Adult hobbyists and older children who build with snap-together blocks want a large model that works once it is finished. We want to sell them a kit for a remote-controlled crawler excavator. It must drive, swing its upper body, and dig with boom, stick and bucket. Watching the drives work is part of the appeal, so they should not be hidden away.

The buyer builds it by hand on a table, without tools or glue. Units closed at the factory are allowed. It runs indoors on tables and short carpet, in sessions of play with pauses. Users will hold a lever after a movement has reached its end. That must break nothing, and the arm must not drop when power is cut. The handset is a separate project.

The blocks must fit those that buyers already own.

| Item | Target or limit |
|---|---|
| Volume | 20,000 kits a year |
| Payload | 150 g of loose blocks in the bucket |
| Reach at floor level, swing axis to bucket teeth | at least 400 mm |
| Travel | at least 50 mm/s, and turning on the spot |
| Swing | endless both ways, full turn within 20 s |
| Each arm movement, end to end | within 25 s |
| Width, facing forward | at most 300 mm |
| Tail radius when swinging | at most 350 mm |
| Mass | at most 5 kg |
| Supply | rechargeable, 7.4 V nominal, charged from 5 V USB |
| Block interface | 8 mm pitch; 4.9 mm pin holes; 4.8 mm studs, 1.7 mm high; 4.8 mm nominal cross axles; bricks 9.6 mm and plates 3.2 mm high |
| Safety | EN 71-1, EN IEC 62115 |
| Factory cost | at most €90 a kit |

---

**What the arm has to carry**

The worst case for the boom is full reach with a full bucket. I allow 0.8 kg for the boom with its drives at 0.20 m from its foot, 0.34 kg for the stick at 0.45 m, and 0.30 kg for bucket and load at 0.51 m. That gives 9.81 × (0.16 + 0.153 + 0.153) = 4.6 N m. The masses are estimates until parts are weighed.

The boom is bent by 62° and spans 403 mm from foot to stick pivot. The bucket pivot is 163 mm further on, and the teeth 107 mm beyond that. With stick and bucket fully out, the teeth are 513 mm from the boom foot. The foot stands 164 mm above the floor and 8 mm behind the swing axis, so floor reach is √(513² − 164²) − 8 = 478 mm.

**Pushing the arm rather than gearing its joints**

A gear on the boom pivot would be compact. With 60 teeth of module 1, though, 4.6 N m puts 153 N on a tooth. At 5 mm face width that is 153 / (5 × 0.42) = 73 N/mm², more than acetal stands. A rod working at 92 mm or more from the pivot needs only 4.6 / 0.092 = 50 N.

An enclosed screw cylinder would hide the drive. I use an open frame of beams in which a motor turns a worm, and the worm pushes a toothed rod. The worm has 3.2 mm lead on a 9.4 mm pitch diameter, a lead angle of 6.2°. It holds the arm unpowered as long as flank friction stays above about 0.10, so no brake is needed.

One motor type serves all seven drives, for cost. It gives 0.05 N m continuously at 1,500°/s. Gear pairs must suit a 16 mm shaft distance on the block grid, and 8:24 and 12:20 both do.

- **Boom, 8:24:** 2π × 0.05 × 3 × 0.9 × 0.16 / 0.0032 = 42 N a rod at 4.4 mm/s. One rod falls short of 50 N, so there are two, needing 25 N each.
- **Stick, 12:20:** 24 N at 8 mm/s, one rod.
- **Bucket, 8:24:** one rod, which may need 26 N in its worst pose. The 12:20 pair would fall short with its 24 N. The boom's pair gives 42 N and still finishes the stroke in 36 / 4.4 = 8 s.

Stroke is up to 79.9 mm on boom and stick; the bucket's linkage stops its rod after about 36 mm. With the 15.8 mm worm that needs 95.7 mm of teeth, and three 32 mm racks give 96 mm. Worms are acetal, racks ABS.

**When the lever is held too long**

The driver circuit limits each motor to 0.1 N m, which would still press a boom rod on its stop with 85 N. Limit switches would add wires and connectors to every moving frame. Instead, the larger gear of each arm drive contains a slip clutch, closed at the factory.

An acetal hub and a nylon wheel meet in ramped dogs, pressed together by a steel spring of 0.7 mm wire with two active coils. The spring is 10 mm free and 3.9 mm when the dogs ride over, which gives 12.1 N. In the 20-tooth wheel, 12.1 × 7.5 × tan(35° + 5.7°) = 78 N mm; friction on sleeve and teeth brings this to about 105 N mm, or 33 N at the rod. The 24-tooth wheel slips at about 165 N mm, or 52 N. The clutch sits ahead of the worm, so slipping cannot let the arm fall.

The bucket's drive has the 24-tooth wheel, so its linkage must stand 52 N. With the bucket fully open, the rod works at 39.6 mm from the rockers' pivot and the link at 34.2 mm, which puts 52 × 39.6 / 34.2 = 60 N on the link. Its bend lies 10.7 mm off the line of force: 60 × 10.7 / 47 + 60 / 18 = 17 N/mm², against about 40 for ABS. The acetal axle in the bucket's pivot carries these 60 N and up to 60 × 30 / 107 = 17 N from the teeth. That bends it with at most 77 / 2 × 8 / 7.2 = 43 N/mm², against about 65. At full curl the rockers press on their two stops with 52 × 13.8 / 22.7 / 2 = 16 N each.

**Swinging without end**

Wires across the swing joint would need a slip ring. I fit two identical control boxes instead, one on each side of the joint, each with its own pack and radio. That costs a second board but removes a wearing contact, and one box design serves both places.

The turntable has a fixed 60-tooth acetal ring and six nylon rollers of 10 mm on a race 110 to 136 mm across. A keeper with six screws hooks under the ring against tipping. Worm, 22-tooth wheel and 20-tooth pinion give 66:1, so 22.7°/s and 0.48 N m.

The swing motor lies inside the right-hand house, where a closed wall would hide it. The outer wall therefore has an opening beside the motor, four studs wide and three bricks high. Its 32 × 28.8 mm take in the motor's 31 × 23.6 mm, and a long brick in the next course bridges it.

Over the side, the machine tips about the track rollers' outer treads, 105 mm from the axis. The arm's moment about that line is about 3.0 N m. Undercarriage and upper body resist with 9.81 × (1.07 × 0.105 + 1.9 × 0.195) = 4.7 N m, if they weigh as estimated and the upper body's centre lies 90 mm behind the axis. The long engine house should put it there without ballast, and the tail limit caps its length.

**Tracks that can turn on the spot**

At 5 kg, with friction of 0.6 and evenly loaded tracks 256 mm long and 192 mm apart, a spot turn needs 0.6 × 49 × 0.256 / 4 / 0.192 = 9.8 N a track. A 10:1 train gives 0.05 × 10 × 0.9⁴ = 0.33 N m, or 14 N at the sprocket's 23.2 mm radius. At 150°/s its 12 teeth move the track at 12 × 12 × 150 / 360 = 60 mm/s.

Two 47.6 mm motors end to end across the frame need 95 mm, and 88 mm is free between the side frames. They lie lengthwise and drive out through 12:20 bevels, so both sides keep the same train.

At the current limit the sprocket axle carries 0.66 N m. In acetal, its 1.8 mm arms would see roughly 80 N/mm² in shear, so this axle is bought in stainless steel. So are the one before it, the swing pinion's axle, the axle through both boom rods' eyes and the one through the bucket rod's eye.

Each track has 55 acetal links of 12 mm pitch that snap together by hand. Flanged road rollers keep the links in line.

**Blocks made by the million**

The tracks alone use 2.2 million links a year, so the plastic parts are injection moulded. Beams, frames, bricks and cladding are ABS. Pins, cross axles and small gears are acetal, and large gears nylon, apart from the turntable's ring. Standard shapes repeat throughout, which keeps the number of tools down.

Moulding shapes the parts:

- Beams taper by 0.6° from a parting line at mid-thickness.
- Pins have a flat on the collar, so the gate scar stays off the counterbore.
- Plates are gated on a stud, so their sockets are 2.1 mm deep for a 1.7 mm stud.
- The acetal turntable ring shrinks more than the ABS frames under it. Its eight pin holes are slots, 0.4 mm longer than wide, pointing at the axis.

The bucket is built of standard blocks, except for its lip. All six teeth and the front floor are one moulding pinned into both cheeks. Beams pinned inside the cheeks carry the digging force on to the pivot, so it does not depend on studs.

**Power and leads**

Each box holds a bought 900 mAh two-cell pack with protection circuit and thermistor under a screwed lid, with a USB socket and a 5 A fuse. Five upper motors at 0.75 A draw 3.75 A. The stick and bucket leads run inside the boom, and the boom motors' leads pass between the towers. All plug into sockets on the board, through windows in the box lid.

**Building and servicing**

The factory closes clutches, turntable and control boxes. The buyer builds the centre frame round the track motors, then works outward to the tracks. Turntable and deck follow, then the arm with its four drives, and last the cab and houses. Both boom rods must be set to the same tooth. A pack is reached by pulling the motor plugs and undoing four screws.

**Check against the brief**

- **Volume:** moulded parts and bought motors suit it, but it isn't shown yet: tool cavities for the links and a supply of 140,000 motors a year have to be worked out.
- **Payload:** weight met by estimate (at most 25 N a boom rod against 42 N, about 17 N at the stick against 24 N, and about 26 N at the bucket against 42 N); volume missed. Up to its rims the bucket holds about 72 × 2,000 mm² = 144 cm³. That much solid ABS weighs 150 g, but loose hollow blocks fill at least twice the space. The bucket must grow, and the arm's loads with it.
- **Floor reach:** met, 478 mm.
- **Travel:** speed met, 60 mm/s; spot turns on carpet to be tested.
- **Swing:** met, endless, 16 s a turn.
- **Arm movements:** met; the boom is slowest at 18 s.
- **Width:** met, 272 mm, set by balcony and ladder.
- **Tail radius:** met, 299 mm.
- **Mass:** about 4 kg by estimate (the masses used above add up to 4.3 kg without the load); to be weighed.
- **Supply and block interface:** met in size, with 7.4 V packs, 5 V USB sockets, 8 mm pitch, 4.9 mm holes, 4.84 × 1.7 mm studs, 4.7 mm axles for the nominal 4.8 mm, and 9.6 and 3.2 mm heights; grip on buyers' own blocks to be tested.
- **No tools or glue for the buyer:** met.
- **Drives in view:** met on the arm, and for the swing motor through the opening in the right-hand house; missed for the track drives, which lie inside the centre frame and behind the tracks. Baring the track drives would cost beams that carry the tracks, so I have to ask: may these stay covered? If not, the load of those beams has to be led round an opening, which the model doesn't have.
- **Held levers:** to be tested. Clutch torque depends on friction, so first samples need a torque test; the spring's free length trims it. Slipping also loads the motors with 0.06 to 0.07 N m, above their continuous 0.05, so the test must show that their thermal protectors cope with a long hold.
- **Arm holding without power:** to be tested with greased and worn worms.
- **Safety standards:** to be tested. The arm's open gears and rods can pinch fingers; guards that leave them in view aren't in the model yet.
- **Cost:** not costed; quotes are needed before tools are ordered. One motor type, repeated blocks, one control box design and no position sensors serve it.

Known weak spots: the deck clears the track cleats by about 8 mm, and flexing at full reach may take most of that. This sag must be calculated, and the deck raised if they could touch. The two boom rods can drift apart if one clutch slips more; running the boom to a stop levels them. Each power switch cuts only its own half of the machine: will two switches do, or must one cut both?

design.py (build123d, millimetres) builds the pieces and their assembly, and ends with product, the parts list, where each made piece names the folder of its shop programs. Part 1 of 4:

FILE: design.py
"""Remote-controlled crawler excavator, built from a kit of moulded blocks."""

import functools
import itertools
import math
from collections import defaultdict, namedtuple

from build123d import *


# ---- The block system
M = 8  # one module: the pitch of holes and studs
GAP = 0.2  # between neighbouring blocks
DRAFT = 0.6
BEAM_W, BEAM_T, THIN_T = 7.4, 7.8, 3.9
BORE, CBORE, CBORE_DEPTH = 4.9, 6.1, 0.8  # pin hole of the block standard
PLATE_SLOT, RING_SLOT = 0.3, 0.4  # by so much a slotted pin hole is longer than wide, in a webbed plate and in the turntable
ROOT_R, RING_ROOT_R = 0.7, 0.8  # where a wall stands on a web, in the blocks and in the turntable
POCKET_W, POCKET_H, POCKET_OUT, POCKET_DEPTH = 1.7, 1.5, 2.75, 2  # between the holes of a beam
PIN_D, PIN_BORE, PIN_COLLAR, PIN_SLOT, PIN_SLOT_L, PIN_FLOOR = 4.8, 3.2, 5.9, 1.6, 6, 1.5
PIN_LIP, PIN_RIDGE, PIN_GRIP, LIP_W = 5.5, 5.2, 4.96, 3.2  # lips and friction bands stand only where the slot lets them give way
PIN_FLAT = 2.5  # from the axis to a flat on the collar, which keeps the gate scar off the counterbore
LIP_RAMP = 0.4  # to each side of a lip's crest: a pin goes in and comes out with about 20 N
LIP_SLOT = PIN_LIP + 0.15  # behind a side hole, for the pin's lip
AXLE_D, CROSS_D, AXLE_ARM, AXLE_GRIP, LEAD_IN = 4.7, 4.82, 1.8, 0.06, 0.4  # cross axle and cross hole of the block standard
BUSH_D, BUSH_WAIST, BUSH_FLANGE = 7.2, 7, 1.2
HUB_RECESS_D, HUB_RECESS = 5.8, 0.4  # in a bush or guide disc, for the gate scar on the hub beside it
STUD_D, STUD_H, STUD_GRIP = 4.8, 1.7, 0.04  # stud of the block standard; studs and cross holes need tools that hold 0.01
STUD_ROOM = STUD_H + 0.4  # the least depth of a socket: blocks are gated on a stud, and its scar needs room
PLATE_H, BRICK_H, SKIN, SOCKET_DEPTH = 3.2, 9.6, 1.2, 2
TUBE_D, TUBE_BORE, PEG_D = 6.5, 4.6, 3.2
BRICK_HOLE_Z, BRICK_BLADE, SLOPE_TOE = 5.6, 1.4, 2
PANEL_L, PANEL_WALL, PANEL_SKIN = 11, 1.4, 1.1
PANEL_FACE_HOLES, PANEL_SIDE_HOLES = (1, 9), (0, 2, 8, 10)
BEND = math.degrees(math.atan2(4, 3))  # of the bent beams
DISC_D = 47.8
STANCHION_EYES, STANCHION_D, STANCHION_FOOT = (16, 36), 4.2, 3.6
CONE_D, CONE_H = 15.8, 19.2

# ---- Gearing
MODULE, PRESSURE_ANGLE, BACKLASH = 1, 20, 0.2
TOOTH_W, GEAR_WEB, GEAR_RIM = 5, 1.8, 1.3
LEAD, WORM_D, WORM_PITCH_D, WORM_L = 3.2, 11, 9.4, 15.8
THREAD_T, THREAD_DEPTH, THREAD_ADDENDUM = 1.5, 1.9, 0.8  # of worm and rack alike
RACK_L, RACK_BASE = 4, 3
SMALL_PINION, PINION, WHEEL, LARGE_WHEEL = 8, 12, 20, 24  # teeth
FINAL_WHEEL, WORM_WHEEL, SLEW_RING = 36, 22, 60  # teeth
SMALL_DEDENDUM, LARGE_ADDENDUM, WEB_HOLE_AT = 1, 0.8, 6.6  # the smallest pinion keeps a wall round its axle, so its mate has short teeth
BEVEL_FACE, BEVEL_BACK = 3, 11.9

# ---- The slip clutch inside each actuator's wheel
DOGS = {WHEEL: (24, 7.5, 35), LARGE_WHEEL: (36, 9.5, 40)}  # their number, their mean radius, and the degrees of their ramps there
DOG_W, DOG_H, DOG_ROOM = 1.8, 0.55, 0.6  # the room lies between the wheel's face and the hub's flange
SLEEVE_D, SPIGOT_D, CLUTCH_CAP_D, CLUTCH_WALL, CLUTCH_ROOT_R = 7.4, 6.8, 13.2, 1, 0.5
SKIRT_T, SKIRT_H, HUB_HOLE_D, HUB_HOLE_AT = 1.4, 0.8, 3.6, 6.2
SPRING_WIRE, SPRING_D, SPRING_COILS, SPRING_FREE = 0.7, 9.2, 2, 10
SPRING_SEAT, CAP_SEAT = CLUTCH_WALL - TOOTH_W / 2, BEAM_T / 2 - CLUTCH_WALL
SPRING_FITTED = CAP_SEAT - SPRING_SEAT

# ---- Tracks
LINK_PITCH, LINK_W, LINK_BAR, LINK_EYE, LINK_MOUTH = 12, 38, 3, 3.2, 2.7
EYE_AT = LINK_PITCH - (LINK_EYE - LINK_BAR) / 2 + 0.02  # the eye's play lies behind the bar, so the track has its pitch when it is pulled
LINK_IN, LINK_PLATE, LINK_SKIN, LINK_OUT = 3.1, 2, 1.4, 4.8  # from the hinge line
LINK_RAIL, LINK_HOOK = (4.2, 5.8), (6.1, 9)  # from the middle of the link
HOOK_R = 3.3
SPROCKET_TEETH, SPROCKET_TIP, WHEEL_RIM = 12, 24.2, 1.5
SPROCKET_R = LINK_PITCH / 2 / math.sin(math.pi / SPROCKET_TEETH)
ROLLER_D, ROLLER_FLANGE_D, GUIDE_D, FLANGE_PLAY = 24, 31, 47.6, 0.25  # the flanges run outside the hooks
RETURN_ROLLER_D = 14  # keeps the top run clear of the deck, which dips under the arm's weight
RETURN_LIFT = 0.5  # a straight link cuts the bend over a return roller by so much

# ---- Turntable
RING_R, RACE, RING_WALL, TOOTH_FOOT_R = 26, (55, 68), 1.6, 0.35
BASE_PINS = [(x, y) for x in (-3, -1, 1, 3) for y in (-5, 5)]
RUN, SPOKES, SPOKE_TURN, SPOKE_GAP = 0.25, 6, 30, 7
TOP_PLATE, TOP_SKIRT, TOP_RIBS, TOP_HOLE_R, KEEPER_SCREW_R = 4.4, -3, 10, 12, 19.5  # heights from the middle of the teeth
SLEW_ROLLER_D, SLEW_ROLLER_W, SLEW_STUB_D, SLEW_HUB_D = 10, 9.6, 3.2, 4
SLEW_ROLLER_R, SLEW_ROLLER_Z, SLEW_PINION_X = 61, SLEW_ROLLER_D / 2 - M / 2, 5
LUG_X, LUG_Y, LUG_T = 5, 5, 3.2  # the deck's holes that the turning half is pinned to

# ---- Special beams
KNEE_ANGLE, KNEE_FRONT, KNEE_REAR = 62, (-4, -3, -2), (3, 5, 7)  # holes, counted from the bend
TOWER_BASE, TOWER_H = 8, 10
CAP_WALL, CAP_OUT = 1.6, 5.4
FAIRING_L, FAIRING_H, FAIRING_R = 22, (5, 15), 2
SIDE_BEAM_L, STOP_LUGS, STOP_W = 11, (3, 6), 10

# ---- The bucket's lip, from the middle of its last row
LIP_HALF, LIP_HOLES, LIP_RIB = 4, (0.5, 2.5), 1.6  # modules to each side, and to the pins
LIP_EDGE, LIP_TEETH = (2.5, 5), (4.5, 6.5)  # modules to where each slope begins and ends

# ---- Bought gear motor
MOTOR_W, MOTOR_H, MOTOR_CORNER, MOTOR_NOSE, MOTOR_OUTPUT_D = 23.6, 31, 9, 5, 7.6

# ---- Control box
BOX_STUDS, BOX_H, BOX_WALL, BOX_FLOOR, LID_T = (9, 5), 28, 1.5, 3.4, 1.6
BOARD_L, BOARD_W, BOARD_T, BOARD_R, BOARD_Z = 67, 35, 1.6, 1, 22.4
BOX_SCREWS = [(x, y) for x in (-30.5, 30.5) for y in (-14.5, 14.5)]
SCREW_D, SCREW_L, SCREW_PILOT, SCREW_CLEAR, SCREW_HEAD, POST_D = 2.2, 9.5, 1.7, 2.4, 4.2, 5.2
PACK, PACK_SWELL, SHIELD_L, SHIELD_LEDGES = (52, 30, 13), 1.8, 55, (-18, 18)
PACK_X, APRON_T, APRON_H = 1, 1, 5.5
SOCKET, PLUG_H, PLUG_GRIP = (5.9, 4.5, 6), 8, (7, 6, 6)  # JST PH, two poles
PACK_SOCKET, PACK_PLUG_H, PACK_POLES, PACK_POLE_PITCH = (17.4, 5.75, 7), 9.8, 6, 2.5  # JST XH
PACK_CORES = ("red", "red", "blue", "white", "black", "black")  # plus, the tap between the cells, the thermistor, minus
USB, USB_MOUTH, USB_WINDOW = (7.5, 2.45, 5), (6.9, 1.85), (12, 8)  # USB Micro-B, upright
SWITCH, SWITCH_KNOB, SWITCH_LUGS, SWITCH_LUG_D = (8.6, 4.3, 4.7), (2, 2, 4), 8.2, 1.5
SOCKET_PITCH, SOCKET_Y = 10, -13.5
MOTOR_SOCKETS = [(SOCKET_PITCH * (k - 2), SOCKET_Y) for k in range(5)]
PACK_AT, SWITCH_AT, CHARGE_AT, LAMPS_AT = (-29.6, 0), (-19, 13), (3, 14), [(-10, 15), (-6, 15)]


def polar(r, degrees):
    return r * math.cos(math.radians(degrees)), r * math.sin(math.radians(degrees))


def drafted(depth):
    return depth * math.tan(math.radians(DRAFT))


def turned(*points):
    """A solid of revolution about Z from its (radius, z) outline."""
    with BuildPart() as body:
        with BuildSketch(Plane.XZ):
            Polygon(*points, align=None)
        revolve(axis=Axis.Z)
    return body.part


def both_faces(sketch, thickness, depth, taper=DRAFT):
    """The rooms that two cores leave, which enter by depth from both faces and have the sketch's size there."""
    with BuildPart() as rooms:
        extrude(Pos(0, 0, -thickness / 2) * sketch, amount=depth, taper=taper)
        mirror(about=Plane.XY)
    return rooms.part


def waisted(sketch, thickness):
    return both_faces(sketch, thickness, thickness / 2)


def hole_outline(thickness, in_boss):
    """A boss shrinks harder onto its core than a beam does, so there the bore has draft."""
    face, floor = thickness / 2 + 0.1, thickness / 2 - CBORE_DEPTH
    half = [(BORE / 2 + drafted(floor) * in_boss, floor), (CBORE / 2 - 0.03, floor), (CBORE / 2, face), (0, face)]
    return [*[(r, -z) for r, z in half[::-1]], *[(BORE / 2, 0)] * in_boss, *half]


@functools.cache
def pin_hole(thickness=BEAM_T, in_boss=False):
    return turned(*hole_outline(thickness, in_boss))


@functools.cache
def pin_slot(stretch):
    """A boss's pin hole, drawn out along X: it grips the pin across, and takes up the scatter of the pitch lengthwise."""
    outline = hole_outline(BEAM_T, True)
    with BuildPart() as slot:
        with BuildSketch(Plane.YZ.offset(stretch / 2)):
            Polygon(*outline, align=None)
        revolve(axis=Axis((stretch / 2, 0, 0), (0, 0, -1)), revolution_arc=180)
        mirror(about=Plane.YZ)
        with BuildSketch(Plane.YZ.offset(-stretch / 2)):
            Polygon(*outline[1:-1], *[(-r, z) for r, z in outline[-2:0:-1]], align=None)
        extrude(amount=stretch)
    return slot.part


def toward_hole(at, hole):
    """The place of a slot that points at that hole."""
    return Location(at, math.degrees(math.atan2(hole[1] - at[1], hole[0] - at[0])))


def roots(part, z):
    """The inside corners in which walls stand on the flat faces at that height."""
    webs = [face for face in part.faces().filter_by(Plane.XY) if abs(face.center().Z - z) < 1e-3]
    walls = lambda web: [face for face in part.faces() if (face.center().Z - z) * web.normal_at().Z > 1e-3]
    feet = {web: {edge for face in walls(web) for edge in face.edges()} for web in webs}
    return ShapeList(edge for web in webs for edge in web.edges() if edge in feet[web])


@functools.cache
def side_hole():
    """A pin hole made by one core from +Z; a slot behind it takes the pin's lip."""
    face, floor = BEAM_T / 2 + 0.1, BEAM_T / 2 - CBORE_DEPTH
    return turned((0, -floor - 0.1), (BORE / 2, -floor - 0.1), (BORE / 2, floor), (CBORE / 2 - 0.03, floor), (CBORE / 2, face), (0, face))


@functools.cache
def cross_hole(length=BEAM_T):
    ease = 2 * drafted(length / 2)
    with BuildSketch() as arm:
        Rectangle(CROSS_D + ease, AXLE_ARM - AXLE_GRIP + ease)
    with BuildPart() as cross:
        with Locations(Rot(0, 0, 0), Rot(0, 0, 90)):
            add(waisted(arm.sketch, length + 0.1))
    return cross.part


# ---------------------------------------------------------------- Beams


def beam_holes(arms):
    """Hole centres along arms of (pitches, direction)."""
    holes = [(0, 0)]
    for pitches, heading in arms:
        x, y = holes[-1]
        holes += [(x + polar(M * k, heading)[0], y + polar(M * k, heading)[1]) for k in range(1, pitches + 1)]
    return holes


def make_beam(arms, crosses=(), thickness=BEAM_T):
    """A straight, bent or L beam. crosses: which of its holes take an axle."""
    holes = beam_holes(arms)
    corners = [holes[k] for k in itertools.accumulate([0, *(pitches for pitches, _ in arms)])]
    with BuildSketch() as pockets:
        for a, b in zip(holes, holes[1:]):
            if a not in corners[1:-1] and b not in corners[1:-1]:
                heading = math.degrees(math.atan2(b[1] - a[1], b[0] - a[0]))
                with Locations(*[Location(((a[0] + b[0]) / 2, (a[1] + b[1]) / 2), heading + turn) for turn in (0, 180)]):
                    Polygon((0, POCKET_OUT - POCKET_H), (POCKET_W / 2, POCKET_OUT), (-POCKET_W / 2, POCKET_OUT), align=None)
    with BuildPart() as beam:
        for a, b in zip(corners, corners[1:]):
            with BuildSketch():
                SlotCenterPoint(((a[0] + b[0]) / 2, (a[1] + b[1]) / 2), b, BEAM_W)
            extrude(amount=thickness / 2, both=True, taper=DRAFT)
        with Locations(*[p for k, p in enumerate(holes) if k not in crosses]):
            add(pin_hole(thickness), mode=Mode.SUBTRACT)
        if crosses:
            with Locations(*[Location(holes[k], arms[-1 if k else 0][1]) for k in crosses]):
                add(cross_hole(thickness), mode=Mode.SUBTRACT)
        if thickness == BEAM_T and len(holes) > len(corners):
            add(both_faces(pockets.sketch, thickness, POCKET_DEPTH, 1), mode=Mode.SUBTRACT)
    return beam.part


def frame_holes(length, width):
    """Upright holes at the even places of a frame's rim, and (place, outward) of the side holes at the odd ones."""
    rim = [(i, j) for i in range(length) for j in range(width) if i in (0, length - 1) or j in (0, width - 1)]
    outward = lambda i, j: ((i > 0) - (i < length - 1), (j > 0) - (j < width - 1), 0)
    return [(M * i, M * j) for i, j in rim if (i + j) % 2 == 0], [((M * i, M * j, 0), outward(i, j)) for i, j in rim if (i + j) % 2]


def make_frame(length, width):
    upright, sideways = frame_holes(length, width)
    middle = (M * (length - 1) / 2, M * (width - 1) / 2)
    with BuildSketch() as window:
        with Locations(middle):
            Rectangle(M * (length - 1) - BEAM_T + 0.08, M * (width - 1) - BEAM_T + 0.08)
    with BuildSketch() as notches:
        for (x, y, _), (dx, dy, _) in sideways:
            with Locations((x - dx * BEAM_T / 2, y - dy * BEAM_T / 2)):
                Rectangle(LIP_SLOT if dy else 2 * CBORE_DEPTH + 0.08, LIP_SLOT if dx else 2 * CBORE_DEPTH + 0.08)
    with BuildPart() as frame:
        with BuildSketch():
            with Locations(middle):
                RectangleRounded(M * (length - 1) + BEAM_T, M * (width - 1) + BEAM_T, BEAM_T / 2)
        extrude(amount=BEAM_T / 2, both=True, taper=DRAFT)
        add(waisted(window.sketch, BEAM_T), mode=Mode.SUBTRACT)
        add(waisted(notches.sketch, BEAM_T), mode=Mode.SUBTRACT)
        with Locations(*upright):
            add(pin_hole(), mode=Mode.SUBTRACT)
        with Locations(*[Plane(at, z_dir=out) for at, out in sideways]):
            add(side_hole(), mode=Mode.SUBTRACT)
    return frame.part


def panel_holes():
    return [(M * i, M * j) for i in PANEL_FACE_HOLES for j in (-1, 1)], [((M * i, M * j, 0), (0, j, 0)) for i in PANEL_SIDE_HOLES for j in (-1, 1)]


def make_panel():
    """3 x 11, smooth on +Z and hollow behind."""
    upright, sideways = panel_holes()
    length, width, middle = M * PANEL_L - GAP, 3 * M - GAP, M * (PANEL_L - 1) / 2
    with BuildPart() as panel:
        with BuildSketch(Plane.XY.offset(-BEAM_T / 2)):
            with Locations((middle, 0)):
                RectangleRounded(length, width, 1)
        extrude(amount=BEAM_T, taper=DRAFT)
        channel, bay, notches = (2 * middle + LIP_SLOT, M + GAP), (5 * M, width - 2 * PANEL_WALL), (LIP_SLOT, M + GAP + 2 * CBORE_DEPTH + 0.08)
        with BuildSketch(Plane.XY.offset(-BEAM_T / 2)):
            with Locations((middle, 0)):
                Rectangle(*channel)
        extrude(amount=BEAM_T - PANEL_SKIN, taper=DRAFT, mode=Mode.SUBTRACT)
        with BuildSketch(Plane.XY.offset(-BEAM_T / 2)):
            with Locations((middle, 0)):
                RectangleRounded(*bay, 2 * ROOT_R)
        extrude(amount=BEAM_T - PANEL_SKIN, taper=DRAFT, mode=Mode.SUBTRACT)
        fillet(roots(panel.part, BEAM_T / 2 - PANEL_SKIN), ROOT_R)
        with BuildSketch(Plane.XY.offset(-BEAM_T / 2)):
            with Locations(*[(M * i, 0) for i in PANEL_SIDE_HOLES]):
                Rectangle(*notches)
        extrude(amount=BEAM_T - PANEL_SKIN, taper=DRAFT, mode=Mode.SUBTRACT)
        with Locations(*[(middle, y, BEAM_T / 2) for y in (-3, 3)]):
            Box(length - 2 * M, 1, 0.4, mode=Mode.SUBTRACT)
        with Locations(*upright):
            add(pin_hole(), mode=Mode.SUBTRACT)
        with Locations(*[Plane(at, z_dir=out) for at, out in sideways]):
            add(side_hole(), mode=Mode.SUBTRACT)
    return panel.part


def knee_holes():
    rear = lambda d, h: tuple(a + b for a, b in zip(polar(M * d, -KNEE_ANGLE), polar(M * h, 90 - KNEE_ANGLE)))
    return [(M * c, M * h) for c in KNEE_FRONT for h in (-2, 2)] + [(0, 2 * M)] + [rear(d, h) for d in KNEE_REAR for h in (-2, 2)], rear


def make_knee():
    """The gusset that holds the boom's two legs at their angle."""
    holes, rear = knee_holes()
    skew = 2 * M * math.tan(math.radians(KNEE_ANGLE / 2))
    front, back = M * KNEE_FRONT[0], KNEE_REAR[-1]
    outline = [(front, -2 * M), (-skew, -2 * M), rear(back, -2), rear(back, 2), rear(0, 2), (0, 2 * M), (front, 2 * M)]
    slots = {(M * c, 2 * M): (M * KNEE_FRONT[-1], 2 * M) for c in (KNEE_FRONT[0], 0)} | {rear(KNEE_REAR[0], -2): rear(back, 2)}
    return webbed_plate(outline, holes, [], slots)


def tower_holes():
    return [(M * i, 0) for i in (0, 4, 6, TOWER_BASE)] + [(2 * M, 2 * M), (4 * M, 4 * M), (6 * M, 7 * M), (TOWER_BASE * M, 5 * M)], [(2 * M, 0), (TOWER_BASE * M, TOWER_H * M)]


def make_tower():
    outline = [(M * x, M * z) for x, z in ((0, 0), (TOWER_BASE, 0), (TOWER_BASE, TOWER_H), (TOWER_BASE - 1, TOWER_H), (0, 2))]
    return webbed_plate(outline, *tower_holes(), {end: (M * TOWER_BASE / 2, 0) for end in outline[:2]})


def webbed_plate(outline, holes, crosses, slots):
    """A plate one module thick, smooth on +Z: behind it a rim, and a boss round each hole.
    slots: {a slotted hole: the round one that locates the same beam}"""
    back, floor = -BEAM_T / 2, BEAM_T / 2 - GEAR_WEB
    with BuildPart() as boss:
        add(turned((0, back), (BUSH_D / 2 - 0.04, back), (BUSH_D / 2 + 0.03, floor), (M, floor), (M, floor + 1), (0, floor + 1)))
        fillet(roots(boss.part, floor), ROOT_R)
    with BuildPart() as hollow:
        with BuildSketch(Plane.XY.offset(back)):
            Polygon(*outline, align=None)
            offset(amount=BEAM_W / 2 - PANEL_WALL)
        extrude(amount=floor - back, taper=DRAFT)
        fillet(hollow.edges().group_by(Axis.Z)[-1], ROOT_R)
        with Locations(*holes, *crosses):
            add(boss.part, mode=Mode.SUBTRACT)
    with BuildPart() as plate:
        with BuildSketch():
            Polygon(*outline, align=None)
            offset(amount=BEAM_W / 2)
        extrude(amount=BEAM_T / 2, both=True, taper=DRAFT)
        add(hollow.part, mode=Mode.SUBTRACT)
        with Locations(*[at for at in holes if at not in slots]):
            add(pin_hole(in_boss=True), mode=Mode.SUBTRACT)
        with Locations(*[toward_hole(*pair) for pair in slots.items()]):
            add(pin_slot(PLATE_SLOT), mode=Mode.SUBTRACT)
        if crosses:
            with Locations(*crosses):
                add(cross_hole(), mode=Mode.SUBTRACT)
    return plate.part


def make_bar():
    """Three modules long: a bearing across its middle, and a pin hole in each end."""
    with BuildSketch() as slots:
        with Locations((-M / 2 - 0.42, 0), (M / 2 + 0.42, 0)):
            Rectangle(1.06, LIP_SLOT)
    with BuildPart() as bar:
        with BuildSketch():
            Rectangle(3 * M - GAP, BEAM_W)
        extrude(amount=BEAM_T / 2, both=True, taper=DRAFT)
        with BuildSketch(Plane.YZ):
            RectangleRounded(BEAM_W + 0.1, BEAM_T, 2)
        extrude(amount=2 * M, both=True, mode=Mode.INTERSECT)
        add(waisted(slots.sketch, BEAM_T), mode=Mode.SUBTRACT)
        add(pin_hole(), mode=Mode.SUBTRACT)
        with Locations(*[Plane((s * M, 0, 0), z_dir=(s, 0, 0)) for s in (1, -1)]):
            add(side_hole(), mode=Mode.SUBTRACT)
    return bar.part


def make_cross_block():
    """Two pin holes at right angles, one module apart."""
    with BuildPart() as block:
        with BuildSketch():
            Circle(BEAM_T / 2)
            Rectangle(M + BEAM_T / 2, BEAM_T, align=(Align.MIN, Align.CENTER))
        extrude(amount=BEAM_T / 2, both=True, taper=DRAFT)
        fillet([e for e in block.edges().filter_by(Axis.Y) if e.center().X > M and abs(e.center().Z) > 1], 3.4)
        add(pin_hole(), mode=Mode.SUBTRACT)
        with Locations(Plane((M, 0, 0), z_dir=(0, 1, 0))):
            add(pin_hole(), mode=Mode.SUBTRACT)
    return block.part


def make_corner_block():
    """A cross block with a second pin hole beside the first, so that it cannot swing."""
    with BuildPart() as block:
        with BuildSketch():
            SlotCenterPoint((0, M / 2), (0, M), BEAM_W)
        extrude(amount=BEAM_T / 2, both=True, taper=DRAFT)
        add(make_cross_block())
        with Locations((0, 0), (0, M)):
            add(pin_hole(), mode=Mode.SUBTRACT)
    return block.part


def make_stop_beam():
    """An actuator's lower side beam, with lugs in the way of the rod's stop bush."""
    with BuildPart() as side:
        add(make_beam(((SIDE_BEAM_L - 1, 0),)))
        with BuildSketch() as lugs:
            with Locations(*[(M * k, CBORE / 2 + 0.3) for k in STOP_LUGS]):
                Rectangle(STOP_W, M + BEAM_W / 2 - CBORE / 2 - 0.3, align=(Align.CENTER, Align.MIN))
            fillet(lugs.vertices().group_by(Axis.Y)[-1], 3)
        extrude(amount=BEAM_T / 2, both=True, taper=DRAFT)
        with Locations(*[(M * k, M) for k in STOP_LUGS]):
            add(pin_hole(), mode=Mode.SUBTRACT)
    return side.part


def make_end_cap():
    """Closes a box beam: 3 x 4 modules with two raised pads, hung by a lug between the walls."""
    with BuildPart() as cap:
        with BuildSketch(Plane.XY.offset(CAP_OUT)):
            with Locations((1.5 * M, 0)):
                RectangleRounded(4 * M - GAP, 3 * M - GAP, 1)
        extrude(amount=CAP_WALL)
        with Locations(*[(M * x, 0, CAP_OUT + CAP_WALL) for x in (0.6, 2.4)]):
            Box(1.6 * M, 2 * M, 1.2)
        with BuildSketch(Plane.XY.offset(CAP_OUT)):
            with Locations((1.5 * M, 0)), GridLocations(3 * M, 2 * M, 2, 2):
                Rectangle(M / 2, SKIN)
        extrude(amount=BEAM_W / 2 + 0.1 - CAP_OUT, taper=DRAFT)
        with BuildSketch(Plane.XY.offset(CAP_OUT)):
            Rectangle(BEAM_T, BEAM_T + 0.1)
        extrude(amount=-CAP_OUT - BEAM_W / 2, taper=DRAFT)
        chamfer(cap.faces().sort_by(Axis.Z)[0].edges().filter_by(Axis.Y), 1.5)  # clears the gear below
        with Locations(Plane.XZ):
            add(pin_hole(), mode=Mode.SUBTRACT)
    return cap.part


# ---------------------------------------------------------------- Pins, axles and bushes


def pin_outline(modules):
    """From the collar to the tip: a lip snaps behind the last counterbore, a lower ridge behind the one before it. Both are ramped both ways."""
    points = [(PIN_COLLAR / 2, CBORE_DEPTH), (PIN_GRIP / 2, CBORE_DEPTH)]
    for k in range(1, modules + 1):
        crest, r = M * k - GAP / 2 - LIP_RAMP, (PIN_LIP if k == modules else PIN_RIDGE) / 2
        points += [(PIN_GRIP / 2, crest - LIP_RAMP), (r, crest), ((PIN_D if k == modules else PIN_GRIP) / 2, crest + LIP_RAMP)]
    return points + [(PIN_BORE / 2, points[-1][1])]


def pin_tip(modules):
    return pin_outline(modules)[-1][1]


def pin_bore(modules, floor=0):
    """The core that is drawn out of a pin toward -Z."""
    end = -M * (modules + 1)
    return turned((0, floor), (PIN_BORE / 2, floor), (PIN_BORE / 2, end), (0, end))


def make_pin(below, above):
    """below: modules of pin under the collar; above: modules of pin, or "stud" or "axle"."""
    lower = [(r, -z) for r, z in pin_outline(below)[::-1]]
    if above == "stud":
        stud = (STUD_D + STUD_GRIP) / 2
        upper = [(PIN_COLLAR / 2, 0), (stud, 0), (stud, STUD_H), (PIN_BORE / 2, STUD_H)]
    elif above == "axle":
        upper = [(PIN_COLLAR / 2, 0), (0, 0), (0, -PIN_FLOOR), (PIN_BORE / 2, -PIN_FLOOR)]
    else:
        upper = pin_outline(above)
    ends = [(-1, below)] + [(1, above)] * isinstance(above, int)
    with BuildPart() as pin:
        add(turned(*lower, *upper))
        with Locations((PIN_FLAT, 0, 0)):
            Box(M, M, 2 * CBORE_DEPTH, align=(Align.MIN, Align.CENTER, Align.CENTER), mode=Mode.SUBTRACT)
        for side, modules in ends:
            with BuildSketch(Plane.XY.offset(side * CBORE_DEPTH)):
                Rectangle(M, M)
                Rectangle(LIP_W, M, mode=Mode.SUBTRACT)
                Circle(PIN_D / 2, mode=Mode.SUBTRACT)
            extrude(amount=side * M * modules, dir=(0, 0, 1), mode=Mode.SUBTRACT)
            with BuildSketch(Plane.YZ):
                with Locations((0, side * M * modules)):
                    Rectangle(PIN_SLOT, 2 * PIN_SLOT_L)
                if modules == 2:
                    with Locations((0, side * (M - 2))):
                        Rectangle(PIN_SLOT, PIN_SLOT_L)
            extrude(amount=M / 2, both=True, mode=Mode.SUBTRACT)
        if above == "axle":
            add(Pos(0, 0, M / 2 - GAP) * make_axle(1))
    return pin.part


def make_axle(modules):
    with BuildPart() as axle:
        with BuildSketch():
            for turn in (0, 90):
                Rectangle(AXLE_D + 1, AXLE_ARM, rotation=turn)
        extrude(amount=M * modules / 2 - GAP, both=True)
        end, r = M * modules / 2 - GAP, AXLE_D / 2
        add(turned((0, -end), (r - LEAD_IN, -end), (r, LEAD_IN - end), (r, end - LEAD_IN), (r - LEAD_IN, end), (0, end)), mode=Mode.INTERSECT)
    return axle.part


def hub_recesses():
    with BuildSketch() as recess:
        Circle(HUB_RECESS_D / 2)
    return both_faces(recess.sketch, BEAM_T, HUB_RECESS)


def make_bush(length):
    end, waist = length / 2, length / 2 - BUSH_FLANGE
    half = [(BUSH_WAIST / 2, waist - 0.2), (BEAM_W / 2, waist), (BEAM_W / 2, end), (0, end)]
    with BuildPart() as bush:
        add(turned(*[(r, -z) for r, z in half[::-1]], *half))
        add(cross_hole(length), mode=Mode.SUBTRACT)
        if length == BEAM_T:
            add(hub_recesses(), mode=Mode.SUBTRACT)
    return bush.part


def make_joiner():
    """Couples two axles end to end."""
    with BuildPart() as joiner:
        with BuildSketch():
            Circle(BEAM_W / 2)
            with PolarLocations(BEAM_W / 2 + 0.4, 4, start_angle=45):
                Circle(1.4, mode=Mode.SUBTRACT)
        extrude(amount=M - GAP / 2, both=True, taper=DRAFT)
        add(cross_hole(2 * M - GAP), mode=Mode.SUBTRACT)
    return joiner.part


# ---------------------------------------------------------------- Gears


def flank(teeth, module, backlash, addendum=1.0, dedendum=1.25):
    """Half a tooth of an involute gear, from root to tip: (radius, degrees from the tooth's middle)."""
    pitch, alpha = module * teeth / 2, math.radians(PRESSURE_ANGLE)
    base, root, tip = pitch * math.cos(alpha), pitch - dedendum * module, pitch + addendum * module
    involute = lambda r: math.tan(a := math.acos(min(base / r, 1))) - a
    half = lambda r: math.degrees((math.pi * module - backlash) / (4 * pitch) + involute(pitch) - involute(r))
    start = max(base, root + 0.2)
    return [(r, half(r)) for r in (root, start, (start + tip) / 2, tip)]


def toothed(teeth, points):
    """The face of a gear from half a tooth; one tooth points along +X."""
    rise, fall = ([polar(r, side * a) for r, a in points] for side in (-1, 1))
    with BuildLine() as tooth:
        Line(*rise[:2])
        ThreePointArc(*rise[1:])
        Line(rise[-1], fall[-1])
        ThreePointArc(*fall[:0:-1])
        Line(fall[1], fall[0])
        Line(fall[0], polar(points[0][0], 360 / teeth - points[0][1]))
    return Face(Wire([edge.rotate(Axis.Z, 360 * k / teeth) for k in range(teeth) for edge in tooth.edges()]))


def hub(low, high):
    middle, r = (low + high) / 2, BUSH_D / 2
    return turned((0, low), (r - drafted(middle - low), low), (r, middle), (r - drafted(middle - low), high), (0, high))


def web_recess(inner, outer, width):
    """The ring-shaped recess in each face of a wheel."""
    lean = 3 * drafted(width / 2)
    ring = turned((inner + lean, GEAR_WEB / 2), (outer - lean, GEAR_WEB / 2), (outer, width / 2 + 0.1), (inner, width / 2 + 0.1))
    return [ring, mirror(ring, Plane.XY, mode=Mode.PRIVATE)]


def make_gear(teeth, module=MODULE, backlash=BACKLASH, addendum=1.0):
    points = flank(teeth, module, backlash, addendum)
    face = toothed(teeth, points)
    with BuildPart() as gear:
        extrude(face, amount=TOOTH_W / 2, both=True)
        if teeth > PINION:
            add(web_recess(BUSH_D / 2 - 0.3, points[0][0] - GEAR_RIM, TOOTH_W), mode=Mode.SUBTRACT)
        add(hub(-BEAM_T / 2, BEAM_T / 2))
        add(cross_hole(), mode=Mode.SUBTRACT)
    return gear.part


def make_small_pinion():
    """Its teeth run the whole width, and four of them lie over the arms of the axle."""
    face = toothed(SMALL_PINION, flank(SMALL_PINION, MODULE, BACKLASH, dedendum=SMALL_DEDENDUM))
    with BuildPart() as pinion:
        extrude(face, amount=BEAM_T / 2, both=True)
        add(cross_hole(), mode=Mode.SUBTRACT)
    return pinion.part


def make_large_wheel():
    with BuildPart() as wheel:
        add(make_gear(LARGE_WHEEL, addendum=LARGE_ADDENDUM))
        with PolarLocations(WEB_HOLE_AT, 4, start_angle=45):
            Cylinder(BORE / 2 - 0.3, GEAR_WEB, mode=Mode.SUBTRACT)
    return wheel.part


def dog(teeth):
    """One dog, on +X and standing on z = 0. Both its ramps are screw faces, so they bear all over as the clutch lifts."""
    count, radius, ramp = DOGS[teeth]
    half = lambda z: 90 / count + math.degrees((DOG_ROOM / 2 - z) / math.tan(math.radians(ramp)) / radius)
    outline = [(-half(0), 0), (half(0), 0), (half(DOG_H), DOG_H), (-half(DOG_H), DOG_H)]
    with BuildPart() as tooth:
        for x in (radius - DOG_W / 2, radius + DOG_W / 2):
            with BuildSketch(Plane.YZ.offset(x)):
                Polygon(*[(x * math.tan(math.radians(a)), z) for a, z in outline], align=None)
        loft(ruled=True)
    return tooth.part


def make_clutch_wheel(teeth):
    """Loose on the hub's sleeve and on the cap: dogs on its face toward -Z, and behind them a well for the spring."""
    points = flank(teeth, MODULE, BACKLASH, LARGE_ADDENDUM if teeth == LARGE_WHEEL else 1.0)
    face, front, skirt = toothed(teeth, points), -TOOTH_W / 2, TOOTH_W / 2 + SKIRT_H
    bore, well = (SLEEVE_D + GAP) / 2, (CLUTCH_CAP_D + GAP) / 2
    with BuildPart() as wheel:
        extrude(face, amount=TOOTH_W / 2, both=True)
        if teeth == LARGE_WHEEL:
            with BuildSketch(Plane.XY.offset(TOOTH_W / 2)):
                Circle(points[0][0] - GEAR_RIM)
            extrude(amount=-TOOTH_W / 2, taper=3 * DRAFT, mode=Mode.SUBTRACT)
        add(turned((0, SPRING_SEAT), (well + SKIRT_T + drafted(skirt - SPRING_SEAT), SPRING_SEAT), (well + SKIRT_T, skirt), (0, skirt)))
        add(turned((0, SPRING_SEAT), (well - drafted(skirt - SPRING_SEAT), SPRING_SEAT), (well, skirt), (0, skirt)), mode=Mode.SUBTRACT)
        fillet(roots(wheel.part, SPRING_SEAT) + roots(wheel.part, 0), CLUTCH_ROOT_R)
        add(turned((0, front), (bore + GAP, front), (bore, front + GAP), (bore, SPRING_SEAT), (0, SPRING_SEAT)), mode=Mode.SUBTRACT)
        with Locations(Plane((0, 0, front), x_dir=(1, 0, 0), z_dir=(0, 0, -1))), PolarLocations(0, DOGS[teeth][0]):
            add(dog(teeth))
    return wheel.part


def make_clutch_hub(teeth):
    """Fast on the axle: a flange whose dogs lie between the wheel's, a sleeve for wheel and spring, and a spigot for the cap."""
    (count, radius, _), end, seat = DOGS[teeth], BEAM_T / 2, -TOOTH_W / 2 - DOG_ROOM
    rim, pad, web = radius + (DOG_W + GAP) / 2, radius - DOG_W / 2 - GAP, SKIN - end
    sleeve = [(SLEEVE_D / 2, web), (SLEEVE_D / 2 - drafted(CAP_SEAT - web), CAP_SEAT)]
    spigot = [(SPIGOT_D / 2, CAP_SEAT), (SPIGOT_D / 2, end - GAP), (SPIGOT_D / 2 - GAP, end), (0, end)]
    with BuildPart() as clutch:
        add(turned((0, -end), (rim, -end), (rim, seat), (pad, seat), (pad - GAP, web), *sleeve, *spigot))
        fillet(roots(clutch.part, web), CLUTCH_ROOT_R)
        if teeth == LARGE_WHEEL:
            with PolarLocations(HUB_HOLE_AT, 4, start_angle=45):
                Cylinder(HUB_HOLE_D / 2, BEAM_T, mode=Mode.SUBTRACT)
        with Locations((0, 0, seat)), PolarLocations(0, count, start_angle=180 / count):
            add(dog(teeth))
        add(cross_hole(), mode=Mode.SUBTRACT)
    return clutch.part


def make_clutch_cap():
    with BuildPart() as cap:
        with BuildSketch():
            Circle(CLUTCH_CAP_D / 2)
            Circle(SPIGOT_D / 2, mode=Mode.SUBTRACT)
        extrude(amount=CLUTCH_WALL / 2, both=True)
    return cap.part


def make_clutch_spring():
    with BuildPart() as spring:
        with BuildSketch():
            Circle(SPRING_D / 2)
            Circle(SPRING_D / 2 - SPRING_WIRE, mode=Mode.SUBTRACT)
        extrude(amount=SPRING_FITTED)
    return spring.part


def make_worm_wheel():
    """Cut to the worm's lead, with thin teeth that clear its slant."""
    return make_gear(WORM_WHEEL, LEAD / math.pi, 0.3, 0.8)


def bevel_planes(teeth, mate):
    """Where a bevel gear's teeth begin and end, measured from the apex of its cone."""
    cone = math.atan2(teeth, mate)
    return MODULE * mate / 2 - BEVEL_FACE * math.cos(cone) - 0.5 * math.sin(cone), MODULE * mate / 2 + 1.25 * MODULE * math.sin(cone)


def make_bevel(teeth, mate):
    """A straight bevel gear for shafts at right angles; the apex of its cone is the origin."""
    cone, pitch = math.atan2(teeth, mate), MODULE * teeth / 2
    virtual = teeth / math.cos(cone)
    front, back = bevel_planes(teeth, mate)
    rays = []
    for r, a in flank(virtual, MODULE, BACKLASH + 0.1, 0.85):
        rise = r - MODULE * virtual / 2
        rays.append(((pitch + rise * math.cos(cone)) / (MODULE * mate / 2 - rise * math.sin(cone)), a / math.cos(cone)))
    rim = pitch + 0.85 * MODULE * math.cos(cone)
    with BuildPart() as gear:
        loft([Pos(0, 0, z) * toothed(teeth, [(slope * z, a) for slope, a in rays]) for z in (front, back)], ruled=True)
        add(turned((0, front), (rim - 0.1, front), (rim, back), (0, back)), mode=Mode.INTERSECT)
        add(turned((0, back), (BUSH_D / 2, back), (BUSH_D / 2 - 0.06, BEVEL_BACK), (0, BEVEL_BACK)))
        with Locations((0, 0, (front + BEVEL_BACK) / 2)):
            add(cross_hole(BEVEL_BACK - front), mode=Mode.SUBTRACT)
    return gear.part


def make_worm():
    """One start, right hand; a gap of the thread lies on +X in the middle plane."""
    slope = math.tan(math.radians(PRESSURE_ANGLE))
    half = lambda r: (LEAD - THREAD_T) / 2 + (r - WORM_PITCH_D / 2) * slope
    root, tip = WORM_D / 2 - THREAD_DEPTH, WORM_D / 2 + 0.2
    with BuildPart() as groove:
        with BuildSketch(Plane.XZ):
            Polygon((root, -half(root)), (tip, -half(tip)), (tip, half(tip)), (root, half(root)), align=None)
        sweep(path=Helix(LEAD, LEAD, WORM_PITCH_D / 2, mode=Mode.PRIVATE), is_frenet=True)
    with BuildPart() as worm:
        end, core = WORM_L / 2, root - 0.1
        add(Rot(0, 0, 30) * turned((0, -end), (core, -end), (WORM_D / 2, THREAD_DEPTH - end), (WORM_D / 2, end - THREAD_DEPTH), (core, end), (0, end)))
        for turn in range(-3, 3):
            add(Pos(0, 0, LEAD * turn) * groove.part, mode=Mode.SUBTRACT)
        add(cross_hole(WORM_L), mode=Mode.SUBTRACT)
    return worm.part


def make_rack():
    """A 1 x 4 tile with teeth; a gap lies at its middle and at each end."""
    slope = math.tan(math.radians(PRESSURE_ANGLE))
    tip, root = THREAD_T / 2 - THREAD_ADDENDUM * slope, THREAD_T / 2 + (THREAD_DEPTH - THREAD_ADDENDUM) * slope
    with BuildPart() as rack:
        add(shell(RACK_L, 1, RACK_BASE))
        add(underside(RACK_L, 1, STUD_ROOM), mode=Mode.SUBTRACT)
        with BuildSketch(Plane.XZ):
            with GridLocations(LEAD, 0, round(RACK_L * M / LEAD), 1):
                Polygon((-root, RACK_BASE), (root, RACK_BASE), (tip, RACK_BASE + THREAD_DEPTH), (-tip, RACK_BASE + THREAD_DEPTH), align=None)
        extrude(amount=BEAM_W / 2, both=True)
    return rack.part


# ---------------------------------------------------------------- Bricks, plates and tiles


def grid(length, width):
    return [(M * (i - (length - 1) / 2), M * (j - (width - 1) / 2)) for i in range(length) for j in range(width)]


def stud():
    return Solid.make_cylinder((STUD_D + STUD_GRIP) / 2, STUD_H)


@functools.cache
def underside(length, width, depth):
    """The hollow under a block: its walls and its tubes, pegs or ribs grip the studs."""
    deep = depth > PLATE_H
    with BuildPart() as hollow:
        with BuildSketch():
            Rectangle(M * (length - 1) + STUD_D, M * (width - 1) + STUD_D)
        extrude(amount=depth, taper=DRAFT)
        if length > 1:
            with BuildSketch() as grip:
                if width > 1:
                    Circle(TUBE_D / 2)
                    Circle(TUBE_BORE / 2, mode=Mode.SUBTRACT)
                else:
                    Rectangle(PEG_D, SKIN) if deep else Circle(PEG_D / 2)
            post = extrude(grip.sketch, amount=depth, taper=-DRAFT * deep, mode=Mode.PRIVATE)
            with Locations(*grid(length - 1, max(width - 1, 1))):
                add(post, mode=Mode.SUBTRACT)
    return hollow.part


def shell(length, width, height):
    with BuildPart() as body:
        with BuildSketch():
            Rectangle(M * length - GAP, M * width - GAP)
        extrude(amount=height, taper=DRAFT)
    return body.part


def make_block(length, width, height, studs=True):
    """A brick, a plate, or without studs a tile."""
    with BuildPart() as block:
        add(shell(length, width, height))
        if not studs:
            chamfer(block.faces().sort_by(Axis.Z)[-1].edges(), 0.2)
        add(underside(length, width, max(height - SKIN, STUD_ROOM)), mode=Mode.SUBTRACT)
        if studs:
            with Locations(*[(x, y, height) for x, y in grid(length, width)]):
                add(stud())
    return block.part


def make_holed_brick(length):
    with BuildPart() as brick:
        add(shell(length, 1, BRICK_H))
        add(underside(length, 1, SOCKET_DEPTH), mode=Mode.SUBTRACT)
        with BuildSketch(Plane.XY.offset(SOCKET_DEPTH)):
            with Locations(*grid(length, 1)):
                Rectangle(BRICK_BLADE, STUD_D - 0.2)
        extrude(amount=BRICK_H - SKIN - SOCKET_DEPTH, taper=DRAFT, mode=Mode.SUBTRACT)
        with Locations(*[Plane((x, 0, BRICK_HOLE_Z), x_dir=(1, 0, 0), z_dir=(0, 1, 0)) for x, _ in grid(length - 1, 1)]):
            add(pin_hole(), mode=Mode.SUBTRACT)
        with Locations(*[(x, 0, BRICK_H) for x, _ in grid(length, 1)]):
            add(stud())
    return brick.part


def wedge(length, drop):
    """All that lies above a slope's face, lowered by drop."""
    start, end = M * (1 - length / 2), M * length / 2
    with BuildPart() as above:
        with BuildSketch(Plane.XZ):
            Polygon((start, BRICK_H - drop), (end, SLOPE_TOE - drop), (end, BRICK_H + 1), (start, BRICK_H + 1), align=None)
        extrude(amount=2 * M, both=True)
    return above.part


def make_slope(length):
    """One stud at the back; the face falls toward +X."""
    with BuildPart() as slope:
        add(shell(length, 1, BRICK_H))
        add(wedge(length, 0), mode=Mode.SUBTRACT)
        add(underside(length, 1, BRICK_H - SKIN).cut(wedge(length, 1.4 * SKIN)), mode=Mode.SUBTRACT)
        add(underside(length, 1, STUD_H + 0.1), mode=Mode.SUBTRACT)
        with Locations((*grid(length, 1)[0], BRICK_H)):
            add(stud())
    return slope.part


def make_fairing():
    """The tapered cover under the boom: a long slope with rounded edges, which rises toward +X."""
    half, (low, high) = M * FAIRING_L / 2, FAIRING_H
    with BuildPart() as above:
        with BuildSketch(Plane.XZ):
            Polygon((-half, low), (half, high), (half, high + M), (-half, high + M), align=None)
        extrude(amount=M, both=True)
    with BuildPart() as fairing:
        add(shell(FAIRING_L, 1, high + 1))
        add(above.part, mode=Mode.SUBTRACT)
        fillet(fairing.faces().sort_by(Axis.Z)[-1].edges().sort_by(SortBy.LENGTH)[-2:], FAIRING_R)
        add(underside(FAIRING_L, 1, high).cut(Pos(0, 0, -PANEL_WALL) * above.part), mode=Mode.SUBTRACT)
    return fairing.part


def lip_slope(ends, drop=0):
    """All that lies above a slope of the lip, lowered by drop."""
    start, end = (M * x for x in ends)
    start -= drop * (end - start) / (BRICK_H - SLOPE_TOE)
    with BuildPart() as above:
        with BuildSketch(Plane.XZ):
            Polygon((start, BRICK_H), (end, SLOPE_TOE - drop), (end, BRICK_H + 1), (start, BRICK_H + 1), align=None)
        extrude(amount=M * (LIP_HALF + 2), both=True)
    return above.part


def lip_bar(start, end, width, slope_ends, inset=0):
    """A strip of the lip along X, or with inset the hollow under one, whose rounds run out below the tip."""
    with BuildPart() as bar:
        with BuildSketch(Plane.XY.offset(-inset)):
            with Locations((start + inset - drafted(inset), 0)):
                Rectangle(end - start - 2 * (inset - drafted(inset)) - 0.1, width + 2 * drafted(inset), align=(Align.MIN, Align.CENTER))
        extrude(amount=BRICK_H, taper=DRAFT)
        add(lip_slope(slope_ends, LIP_RIB * bool(inset)), mode=Mode.SUBTRACT)
        if inset:
            fillet([edge for edge in bar.edges() if edge.center().Z > 0 and (abs(edge.center().Y) > 1 or edge.center().X < start + M / 2)], ROOT_R)
    return bar.part


def lip_holes():
    return [((M * x, side * M * LIP_HALF, BRICK_HOLE_Z), (0, side, 0)) for x in LIP_HOLES for side in (-1, 1)]


def make_lip():
    """The bucket's cutting edge, smooth on top and ribbed below: six teeth in one piece with the floor between the cheeks, to which it is pinned"""
    back, cheek_end, tooth = (GAP - M) / 2, M * (LIP_HOLES[-1] + 1) + GAP / 2, M - GAP
    edge, tip, channel = M * LIP_EDGE[1], M * LIP_TEETH[1], STUD_D + GAP
    with BuildPart() as lip:
        add(lip_bar(back, edge, M * (2 * LIP_HALF + 1) - GAP, LIP_EDGE))
        for j in range(-LIP_HALF - 1, LIP_HALF + 2, 2):
            outer = abs(j) > LIP_HALF
            with Locations((0, M * j - math.copysign(GAP * outer, j))):
                add(lip_bar(cheek_end if outer else 0, tip, tooth + 2 * GAP * outer, LIP_TEETH))
        for j in range(-LIP_HALF - 1, LIP_HALF + 2):
            width = channel if j % 2 or abs(j) == LIP_HALF else 2 * (M - LIP_RIB) - channel
            with Locations((0, M * j)):
                add(lip_bar(cheek_end if abs(j) > LIP_HALF else back, *((tip, width, LIP_TEETH) if j % 2 else (edge, width, LIP_EDGE)), SKIN), mode=Mode.SUBTRACT)
        for (x, y, z), (_, side, _) in lip_holes():
            with BuildSketch(Plane.XY.offset(BRICK_H - SKIN)):
                with Locations((x, y)):
                    Rectangle(BEAM_T, channel + 0.4)
            extrude(amount=SOCKET_DEPTH + SKIN - BRICK_H, taper=DRAFT)
            for width, depth in ((3.1, BRICK_H - SKIN), (5, SOCKET_DEPTH)):  # the slot for the pin's lip, open under the boss
                with BuildSketch():
                    with Locations((x, y - side * (BEAM_T / 2 - CBORE_DEPTH + 1.5))):
                        Rectangle(LIP_SLOT + 0.2, width)
                extrude(amount=depth, taper=DRAFT, mode=Mode.SUBTRACT)
        with Locations(*[Plane(at, z_dir=out) for at, out in lip_holes()]):
            add(side_hole(), mode=Mode.SUBTRACT)
    return lip.part

def overhang(reach=2 * M):
    """The room under an inverted slope."""
    with BuildPart() as room:
        with BuildSketch(Plane.XZ):
            Polygon((0, -1), (reach, -1), (reach, BRICK_H - SLOPE_TOE), (M - GAP, BRICK_H - SLOPE_TOE), (0, 0), align=None)
        extrude(amount=reach, both=True)
    return room.part


def make_inverted_slope():
    """Stands on one stud and carries two; it overhangs toward +X."""
    with BuildPart() as slope:
        add(shell(2, 1, BRICK_H))
        add(overhang(), mode=Mode.SUBTRACT)
        with Locations((-M / 2, 0, 0)):
            add(underside(1, 1, BRICK_H - SKIN), mode=Mode.SUBTRACT)
        with Locations(*[(x, y, BRICK_H) for x, y in grid(2, 1)]):
            add(stud())
        with Locations((M / 2 - 0.4, 0, BRICK_H + STUD_H)):
            add(turned((0, 0.1), (0, -4.6), (1.1, -4.6), (1.2, 0.1)), mode=Mode.SUBTRACT)
    return slope.part


def make_grille():
    with BuildPart() as grille:
        add(make_block(2, 1, PLATE_H, studs=False))
        with BuildSketch(Plane.XY.offset(PLATE_H)):
            with GridLocations(0, 3, 1, 2):
                Rectangle(2 * M - 3.6, 1.4)
        extrude(amount=STUD_ROOM - PLATE_H, taper=DRAFT, mode=Mode.SUBTRACT)
    return grille.part


def make_round(height):
    """A round 1 x 1 plate or brick."""
    r, depth = (M - GAP) / 2, max(height - SKIN, STUD_ROOM)
    with BuildPart() as piece:
        add(turned((STUD_D / 2, 0), (r, 0), (r - drafted(height), height), (0, height), (0, depth), (STUD_D / 2 - drafted(depth), depth)))
        with Locations((0, 0, height)):
            add(stud())
    return piece.part


def make_cone():
    r, neck, tube = CONE_D / 2, (M - GAP) / 2, STUD_D / 2
    with BuildPart() as cone:
        add(turned((tube, 0), (tube + 1, 0), (tube + 1.2, CONE_H / 2 + 2), (r - SKIN - 2, CONE_H / 2), (r - SKIN, 0), (r, 0), (r, SKIN), (neck, CONE_H), (0, CONE_H), (0, CONE_H - SKIN), (tube - drafted(CONE_H), CONE_H - SKIN)))
        with Locations((0, 0, CONE_H)):
            add(stud())
    return cone.part


def make_disc():
    """The round 6 x 6 plate that covers the stick's pivot."""
    with BuildPart() as disc:
        Cylinder(DISC_D / 2, PLATE_H)
        with BuildSketch(Plane.XY.offset(-PLATE_H / 2)):
            Circle(DISC_D / 2 - PANEL_WALL)
            Circle(BUSH_D / 2, mode=Mode.SUBTRACT)
        extrude(amount=SOCKET_DEPTH, mode=Mode.SUBTRACT)
        with Locations(*[(x, y, PLATE_H / 2) for x, y in grid(6, 6) if math.hypot(x, y) < DISC_D / 2 - STUD_D / 2]):
            add(stud())
        add(cross_hole(PLATE_H), mode=Mode.SUBTRACT)
    return disc.part


def stanchion_socket():
    return Rot(0, 90, 0) * turned((0, -0.1), (STUD_D / 2, -0.1), (STUD_D / 2 - 0.02, STUD_ROOM), (0, STUD_ROOM))


def make_stanchion():
    """A rail post along +X: a stud socket in its foot and two eyes for the rails."""
    with BuildPart() as post:
        add(Rot(0, 90, 0) * turned((0, 0), (BEAM_W / 2, 0), (BEAM_W / 2, STANCHION_FOOT), (STANCHION_D / 2, STANCHION_FOOT + 2), (STANCHION_D / 2, STANCHION_EYES[-1]), (0, STANCHION_EYES[-1])))
        with Locations(*[(x, 0, 0) for x in STANCHION_EYES]):
            add(hub(-BEAM_T / 2, BEAM_T / 2))
            add(cross_hole(), mode=Mode.SUBTRACT)
        add(stanchion_socket(), mode=Mode.SUBTRACT)
    return post.part


# ---------------------------------------------------------------- Tracks


def hook_mouth():
    """The eye of a link's hook and the narrower mouth through which the next link's bar snaps in."""
    with BuildSketch(Plane.XZ) as mouth:
        with Locations((EYE_AT, 0)):
            Circle(LINK_EYE / 2)
            Polygon((-LINK_MOUTH / 2, 0), (-LINK_MOUTH / 2, -1.5), (-LINK_EYE / 2, -LINK_IN - 0.1), (LINK_EYE / 2, -LINK_IN - 0.1), (LINK_MOUTH / 2, -1.5), (LINK_MOUTH / 2, 0), align=None)
    return mouth.sketch


def make_track_link():
    """X along the track, Z outward; its bar is the Y axis, and its hooks take the next link's bar."""
    start, end, top = LINK_BAR / 2 + 0.3, LINK_PITCH + 1.4, LINK_PLATE + LINK_SKIN
    with BuildPart() as link:
        with BuildSketch(Plane.XY.offset(LINK_PLATE)):
            with Locations(((start + end) / 2, 0)):
                RectangleRounded(end - start, LINK_W, 1)
            with Locations((LINK_PITCH / 2, 0)):
                Rectangle(5.6, 2 * LINK_RAIL[0] - 0.4, mode=Mode.SUBTRACT)
            with Locations(*[(start, side * sum(LINK_HOOK) / 2) for side in (1, -1)]):
                Rectangle(2 * (HOOK_R + GAP - start), LINK_HOOK[1] - LINK_HOOK[0] + 0.4, mode=Mode.SUBTRACT)
            with Locations(*[(LINK_PITCH / 2 + 0.4, side * (LINK_HOOK[1] + BORE / 2 + SKIN)) for side in (1, -1)]):
                Circle(BORE / 2, mode=Mode.SUBTRACT)
        extrude(amount=LINK_SKIN)
        with BuildSketch(Plane.XY.offset(top)):
            with Locations((LINK_PITCH - 1, 0)):
                Rectangle(1.8, LINK_W - 1)
        extrude(amount=LINK_OUT - top, taper=10)
        for side in (1, -1):
            with BuildSketch(Plane.XZ.offset(side * LINK_RAIL[0])):
                Polygon((-start, 0), (-start + 0.1, -1), (0, -LINK_IN), (8, -LINK_IN), (9.4, LINK_PLATE), (start, LINK_PLATE), (-0.8, 1.7), align=None)
            extrude(amount=side * (LINK_RAIL[1] - LINK_RAIL[0]))
            with BuildSketch(Plane.XZ.offset(side * LINK_RAIL[1])):
                Polygon((4, LINK_PLATE), (5, -LINK_IN), (8, -LINK_IN), (9.4, LINK_PLATE), align=None)
            extrude(amount=side * (LINK_HOOK[0] - LINK_RAIL[1]))
            with BuildSketch(Plane.XZ.offset(side * LINK_HOOK[0])):
                Polygon((4, LINK_PLATE), (5, -LINK_IN), (LINK_PITCH + 2.2, -LINK_IN), (LINK_PITCH + HOOK_R, 0), (LINK_PITCH + 2.8, LINK_PLATE), (end, top), (end - 1, top), (end - 1, LINK_PLATE), align=None)
            extrude(amount=side * (LINK_HOOK[1] - LINK_HOOK[0]))
        extrude(hook_mouth(), amount=LINK_W, both=True, mode=Mode.SUBTRACT)
        Cylinder(LINK_BAR / 2, 2 * LINK_HOOK[1], rotation=(90, 0, 0))
    return link.part


def make_sprocket():
    """A seat for a link's bar lies on +X."""
    seat, width = LINK_BAR / 2 + 0.25, 2 * LINK_RAIL[0] - 1
    with BuildSketch() as gap:
        Polygon((-seat - 0.04, -0.8), (-0.7, -1.75), (2, -2.85), (2, 2.85), (-0.7, 1.75), (-seat - 0.04, 0.8), align=None)
    with BuildPart() as sprocket:
        with BuildSketch():
            Circle(SPROCKET_TIP)
        extrude(amount=width / 2, both=True, taper=DRAFT)
        with PolarLocations(SPROCKET_R, SPROCKET_TEETH):
            add(waisted(gap.sketch, width), mode=Mode.SUBTRACT)
        add(web_recess(BUSH_D / 2 - 0.3, SPROCKET_R - seat - WHEEL_RIM, width), mode=Mode.SUBTRACT)
        with PolarLocations(SPROCKET_R - 1.2, SPROCKET_TEETH, start_angle=180 / SPROCKET_TEETH):
            add(waisted(Sketch([Face.make_rect(1.5, 4.4)]), width), mode=Mode.SUBTRACT)
        with PolarLocations(1.5 * M, 6):
            Cylinder(M / 2, width, mode=Mode.SUBTRACT)
        add(hub(-BEAM_T / 2, BEAM_T / 2))
        add(cross_hole(), mode=Mode.SUBTRACT)
    return sprocket.part


def make_idler():
    """Runs on the links' bars, between their rails."""
    r, width = SPROCKET_R - LINK_BAR / 2 - 0.1, 2 * LINK_RAIL[0] - 1
    with BuildPart() as idler:
        with BuildSketch():
            Circle(r)
        extrude(amount=width / 2, both=True, taper=DRAFT)
        add(web_recess(BUSH_D / 2 - 0.3, r - WHEEL_RIM, width), mode=Mode.SUBTRACT)
        with PolarLocations(1.5 * M, 6):
            Cylinder(M / 2, width, mode=Mode.SUBTRACT)
        add(hub(-BEAM_T / 2, BEAM_T / 2))
        add(cross_hole(), mode=Mode.SUBTRACT)
    return idler.part


def drum(diameter):
    r, lean = diameter / 2, drafted(BEAM_T / 2)
    return turned((0, -BEAM_T / 2), (r - lean, -BEAM_T / 2), (r, 0), (r - lean, BEAM_T / 2), (0, BEAM_T / 2))


def make_return_roller():
    with BuildPart() as roller:
        add(drum(RETURN_ROLLER_D))
        add(web_recess(BUSH_D / 2, RETURN_ROLLER_D / 2 - WHEEL_RIM, BEAM_T), mode=Mode.SUBTRACT)
        add(cross_hole(), mode=Mode.SUBTRACT)
    return roller.part


FLANGE_FACE = LINK_HOOK[1] + FLANGE_PLAY - M  # of a wheel that stands one module off the track's middle
FLANGE_BACK = FLANGE_FACE + GEAR_WEB


def flange(diameter):
    """A disc on a hub; its bevelled face, toward -Z, leads the links' hooks in."""
    r, hub_r, end = diameter / 2, BUSH_D / 2, BEAM_T / 2
    rim = [(r - 1.5, FLANGE_FACE), (r, FLANGE_FACE + 0.7), (r, FLANGE_BACK)]
    return turned((0, -end), (hub_r - drafted(end + FLANGE_FACE), -end), (hub_r, FLANGE_FACE), *rim, (hub_r, FLANGE_BACK), (hub_r - drafted(1), end), (0, end))


def make_roller():
    """A road roller: the links' rails and hooks run on its tread, and its flange keeps them in line."""
    r, lean = ROLLER_D / 2, drafted(BEAM_T / 2 + FLANGE_FACE)
    with BuildPart() as roller:
        add(flange(ROLLER_FLANGE_D))
        add(turned((r - WHEEL_RIM + lean, -BEAM_T / 2), (r - lean, -BEAM_T / 2), (r, FLANGE_FACE), (r - WHEEL_RIM, FLANGE_FACE)))
        fillet([edge for edge in roots(roller.part, FLANGE_FACE) if edge.radius < r - 1], ROOT_R)
        fillet([edge for edge in roots(roller.part, FLANGE_FACE) if edge.radius > r - 1], FLANGE_PLAY)  # no more, or the hooks would ride up on it
        add(cross_hole(), mode=Mode.SUBTRACT)
    return roller.part


def make_guide_disc():
    """One stands on each side of sprocket and idler, and reaches nearly to the links' plates."""
    with BuildPart() as disc:
        add(flange(GUIDE_D))
        with PolarLocations(1.5 * M, 6):
            Cylinder(M / 2 - 1, BEAM_T, mode=Mode.SUBTRACT)
        add(hub_recesses(), mode=Mode.SUBTRACT)
        add(cross_hole(), mode=Mode.SUBTRACT)
    return disc.part


# ---------------------------------------------------------------- Turntable

SPOKE_TURNS = [SPOKE_TURN + 360 * k / SPOKES for k in range(SPOKES)]
KEEPER_SCREWS = [polar(KEEPER_SCREW_R, turn) for turn in SPOKE_TURNS]
KEEPER_FACE = M / 2 - RING_WALL + 0.6 - RUN
KEEPER_SEAT = KEEPER_FACE - 2.4
LUGS = [(sx * LUG_X * M, sy * (LUG_Y * M - BEAM_T / 2 + LUG_T / 2), 2 * M) for sx in (-1, 1) for sy in (-1, 1)]
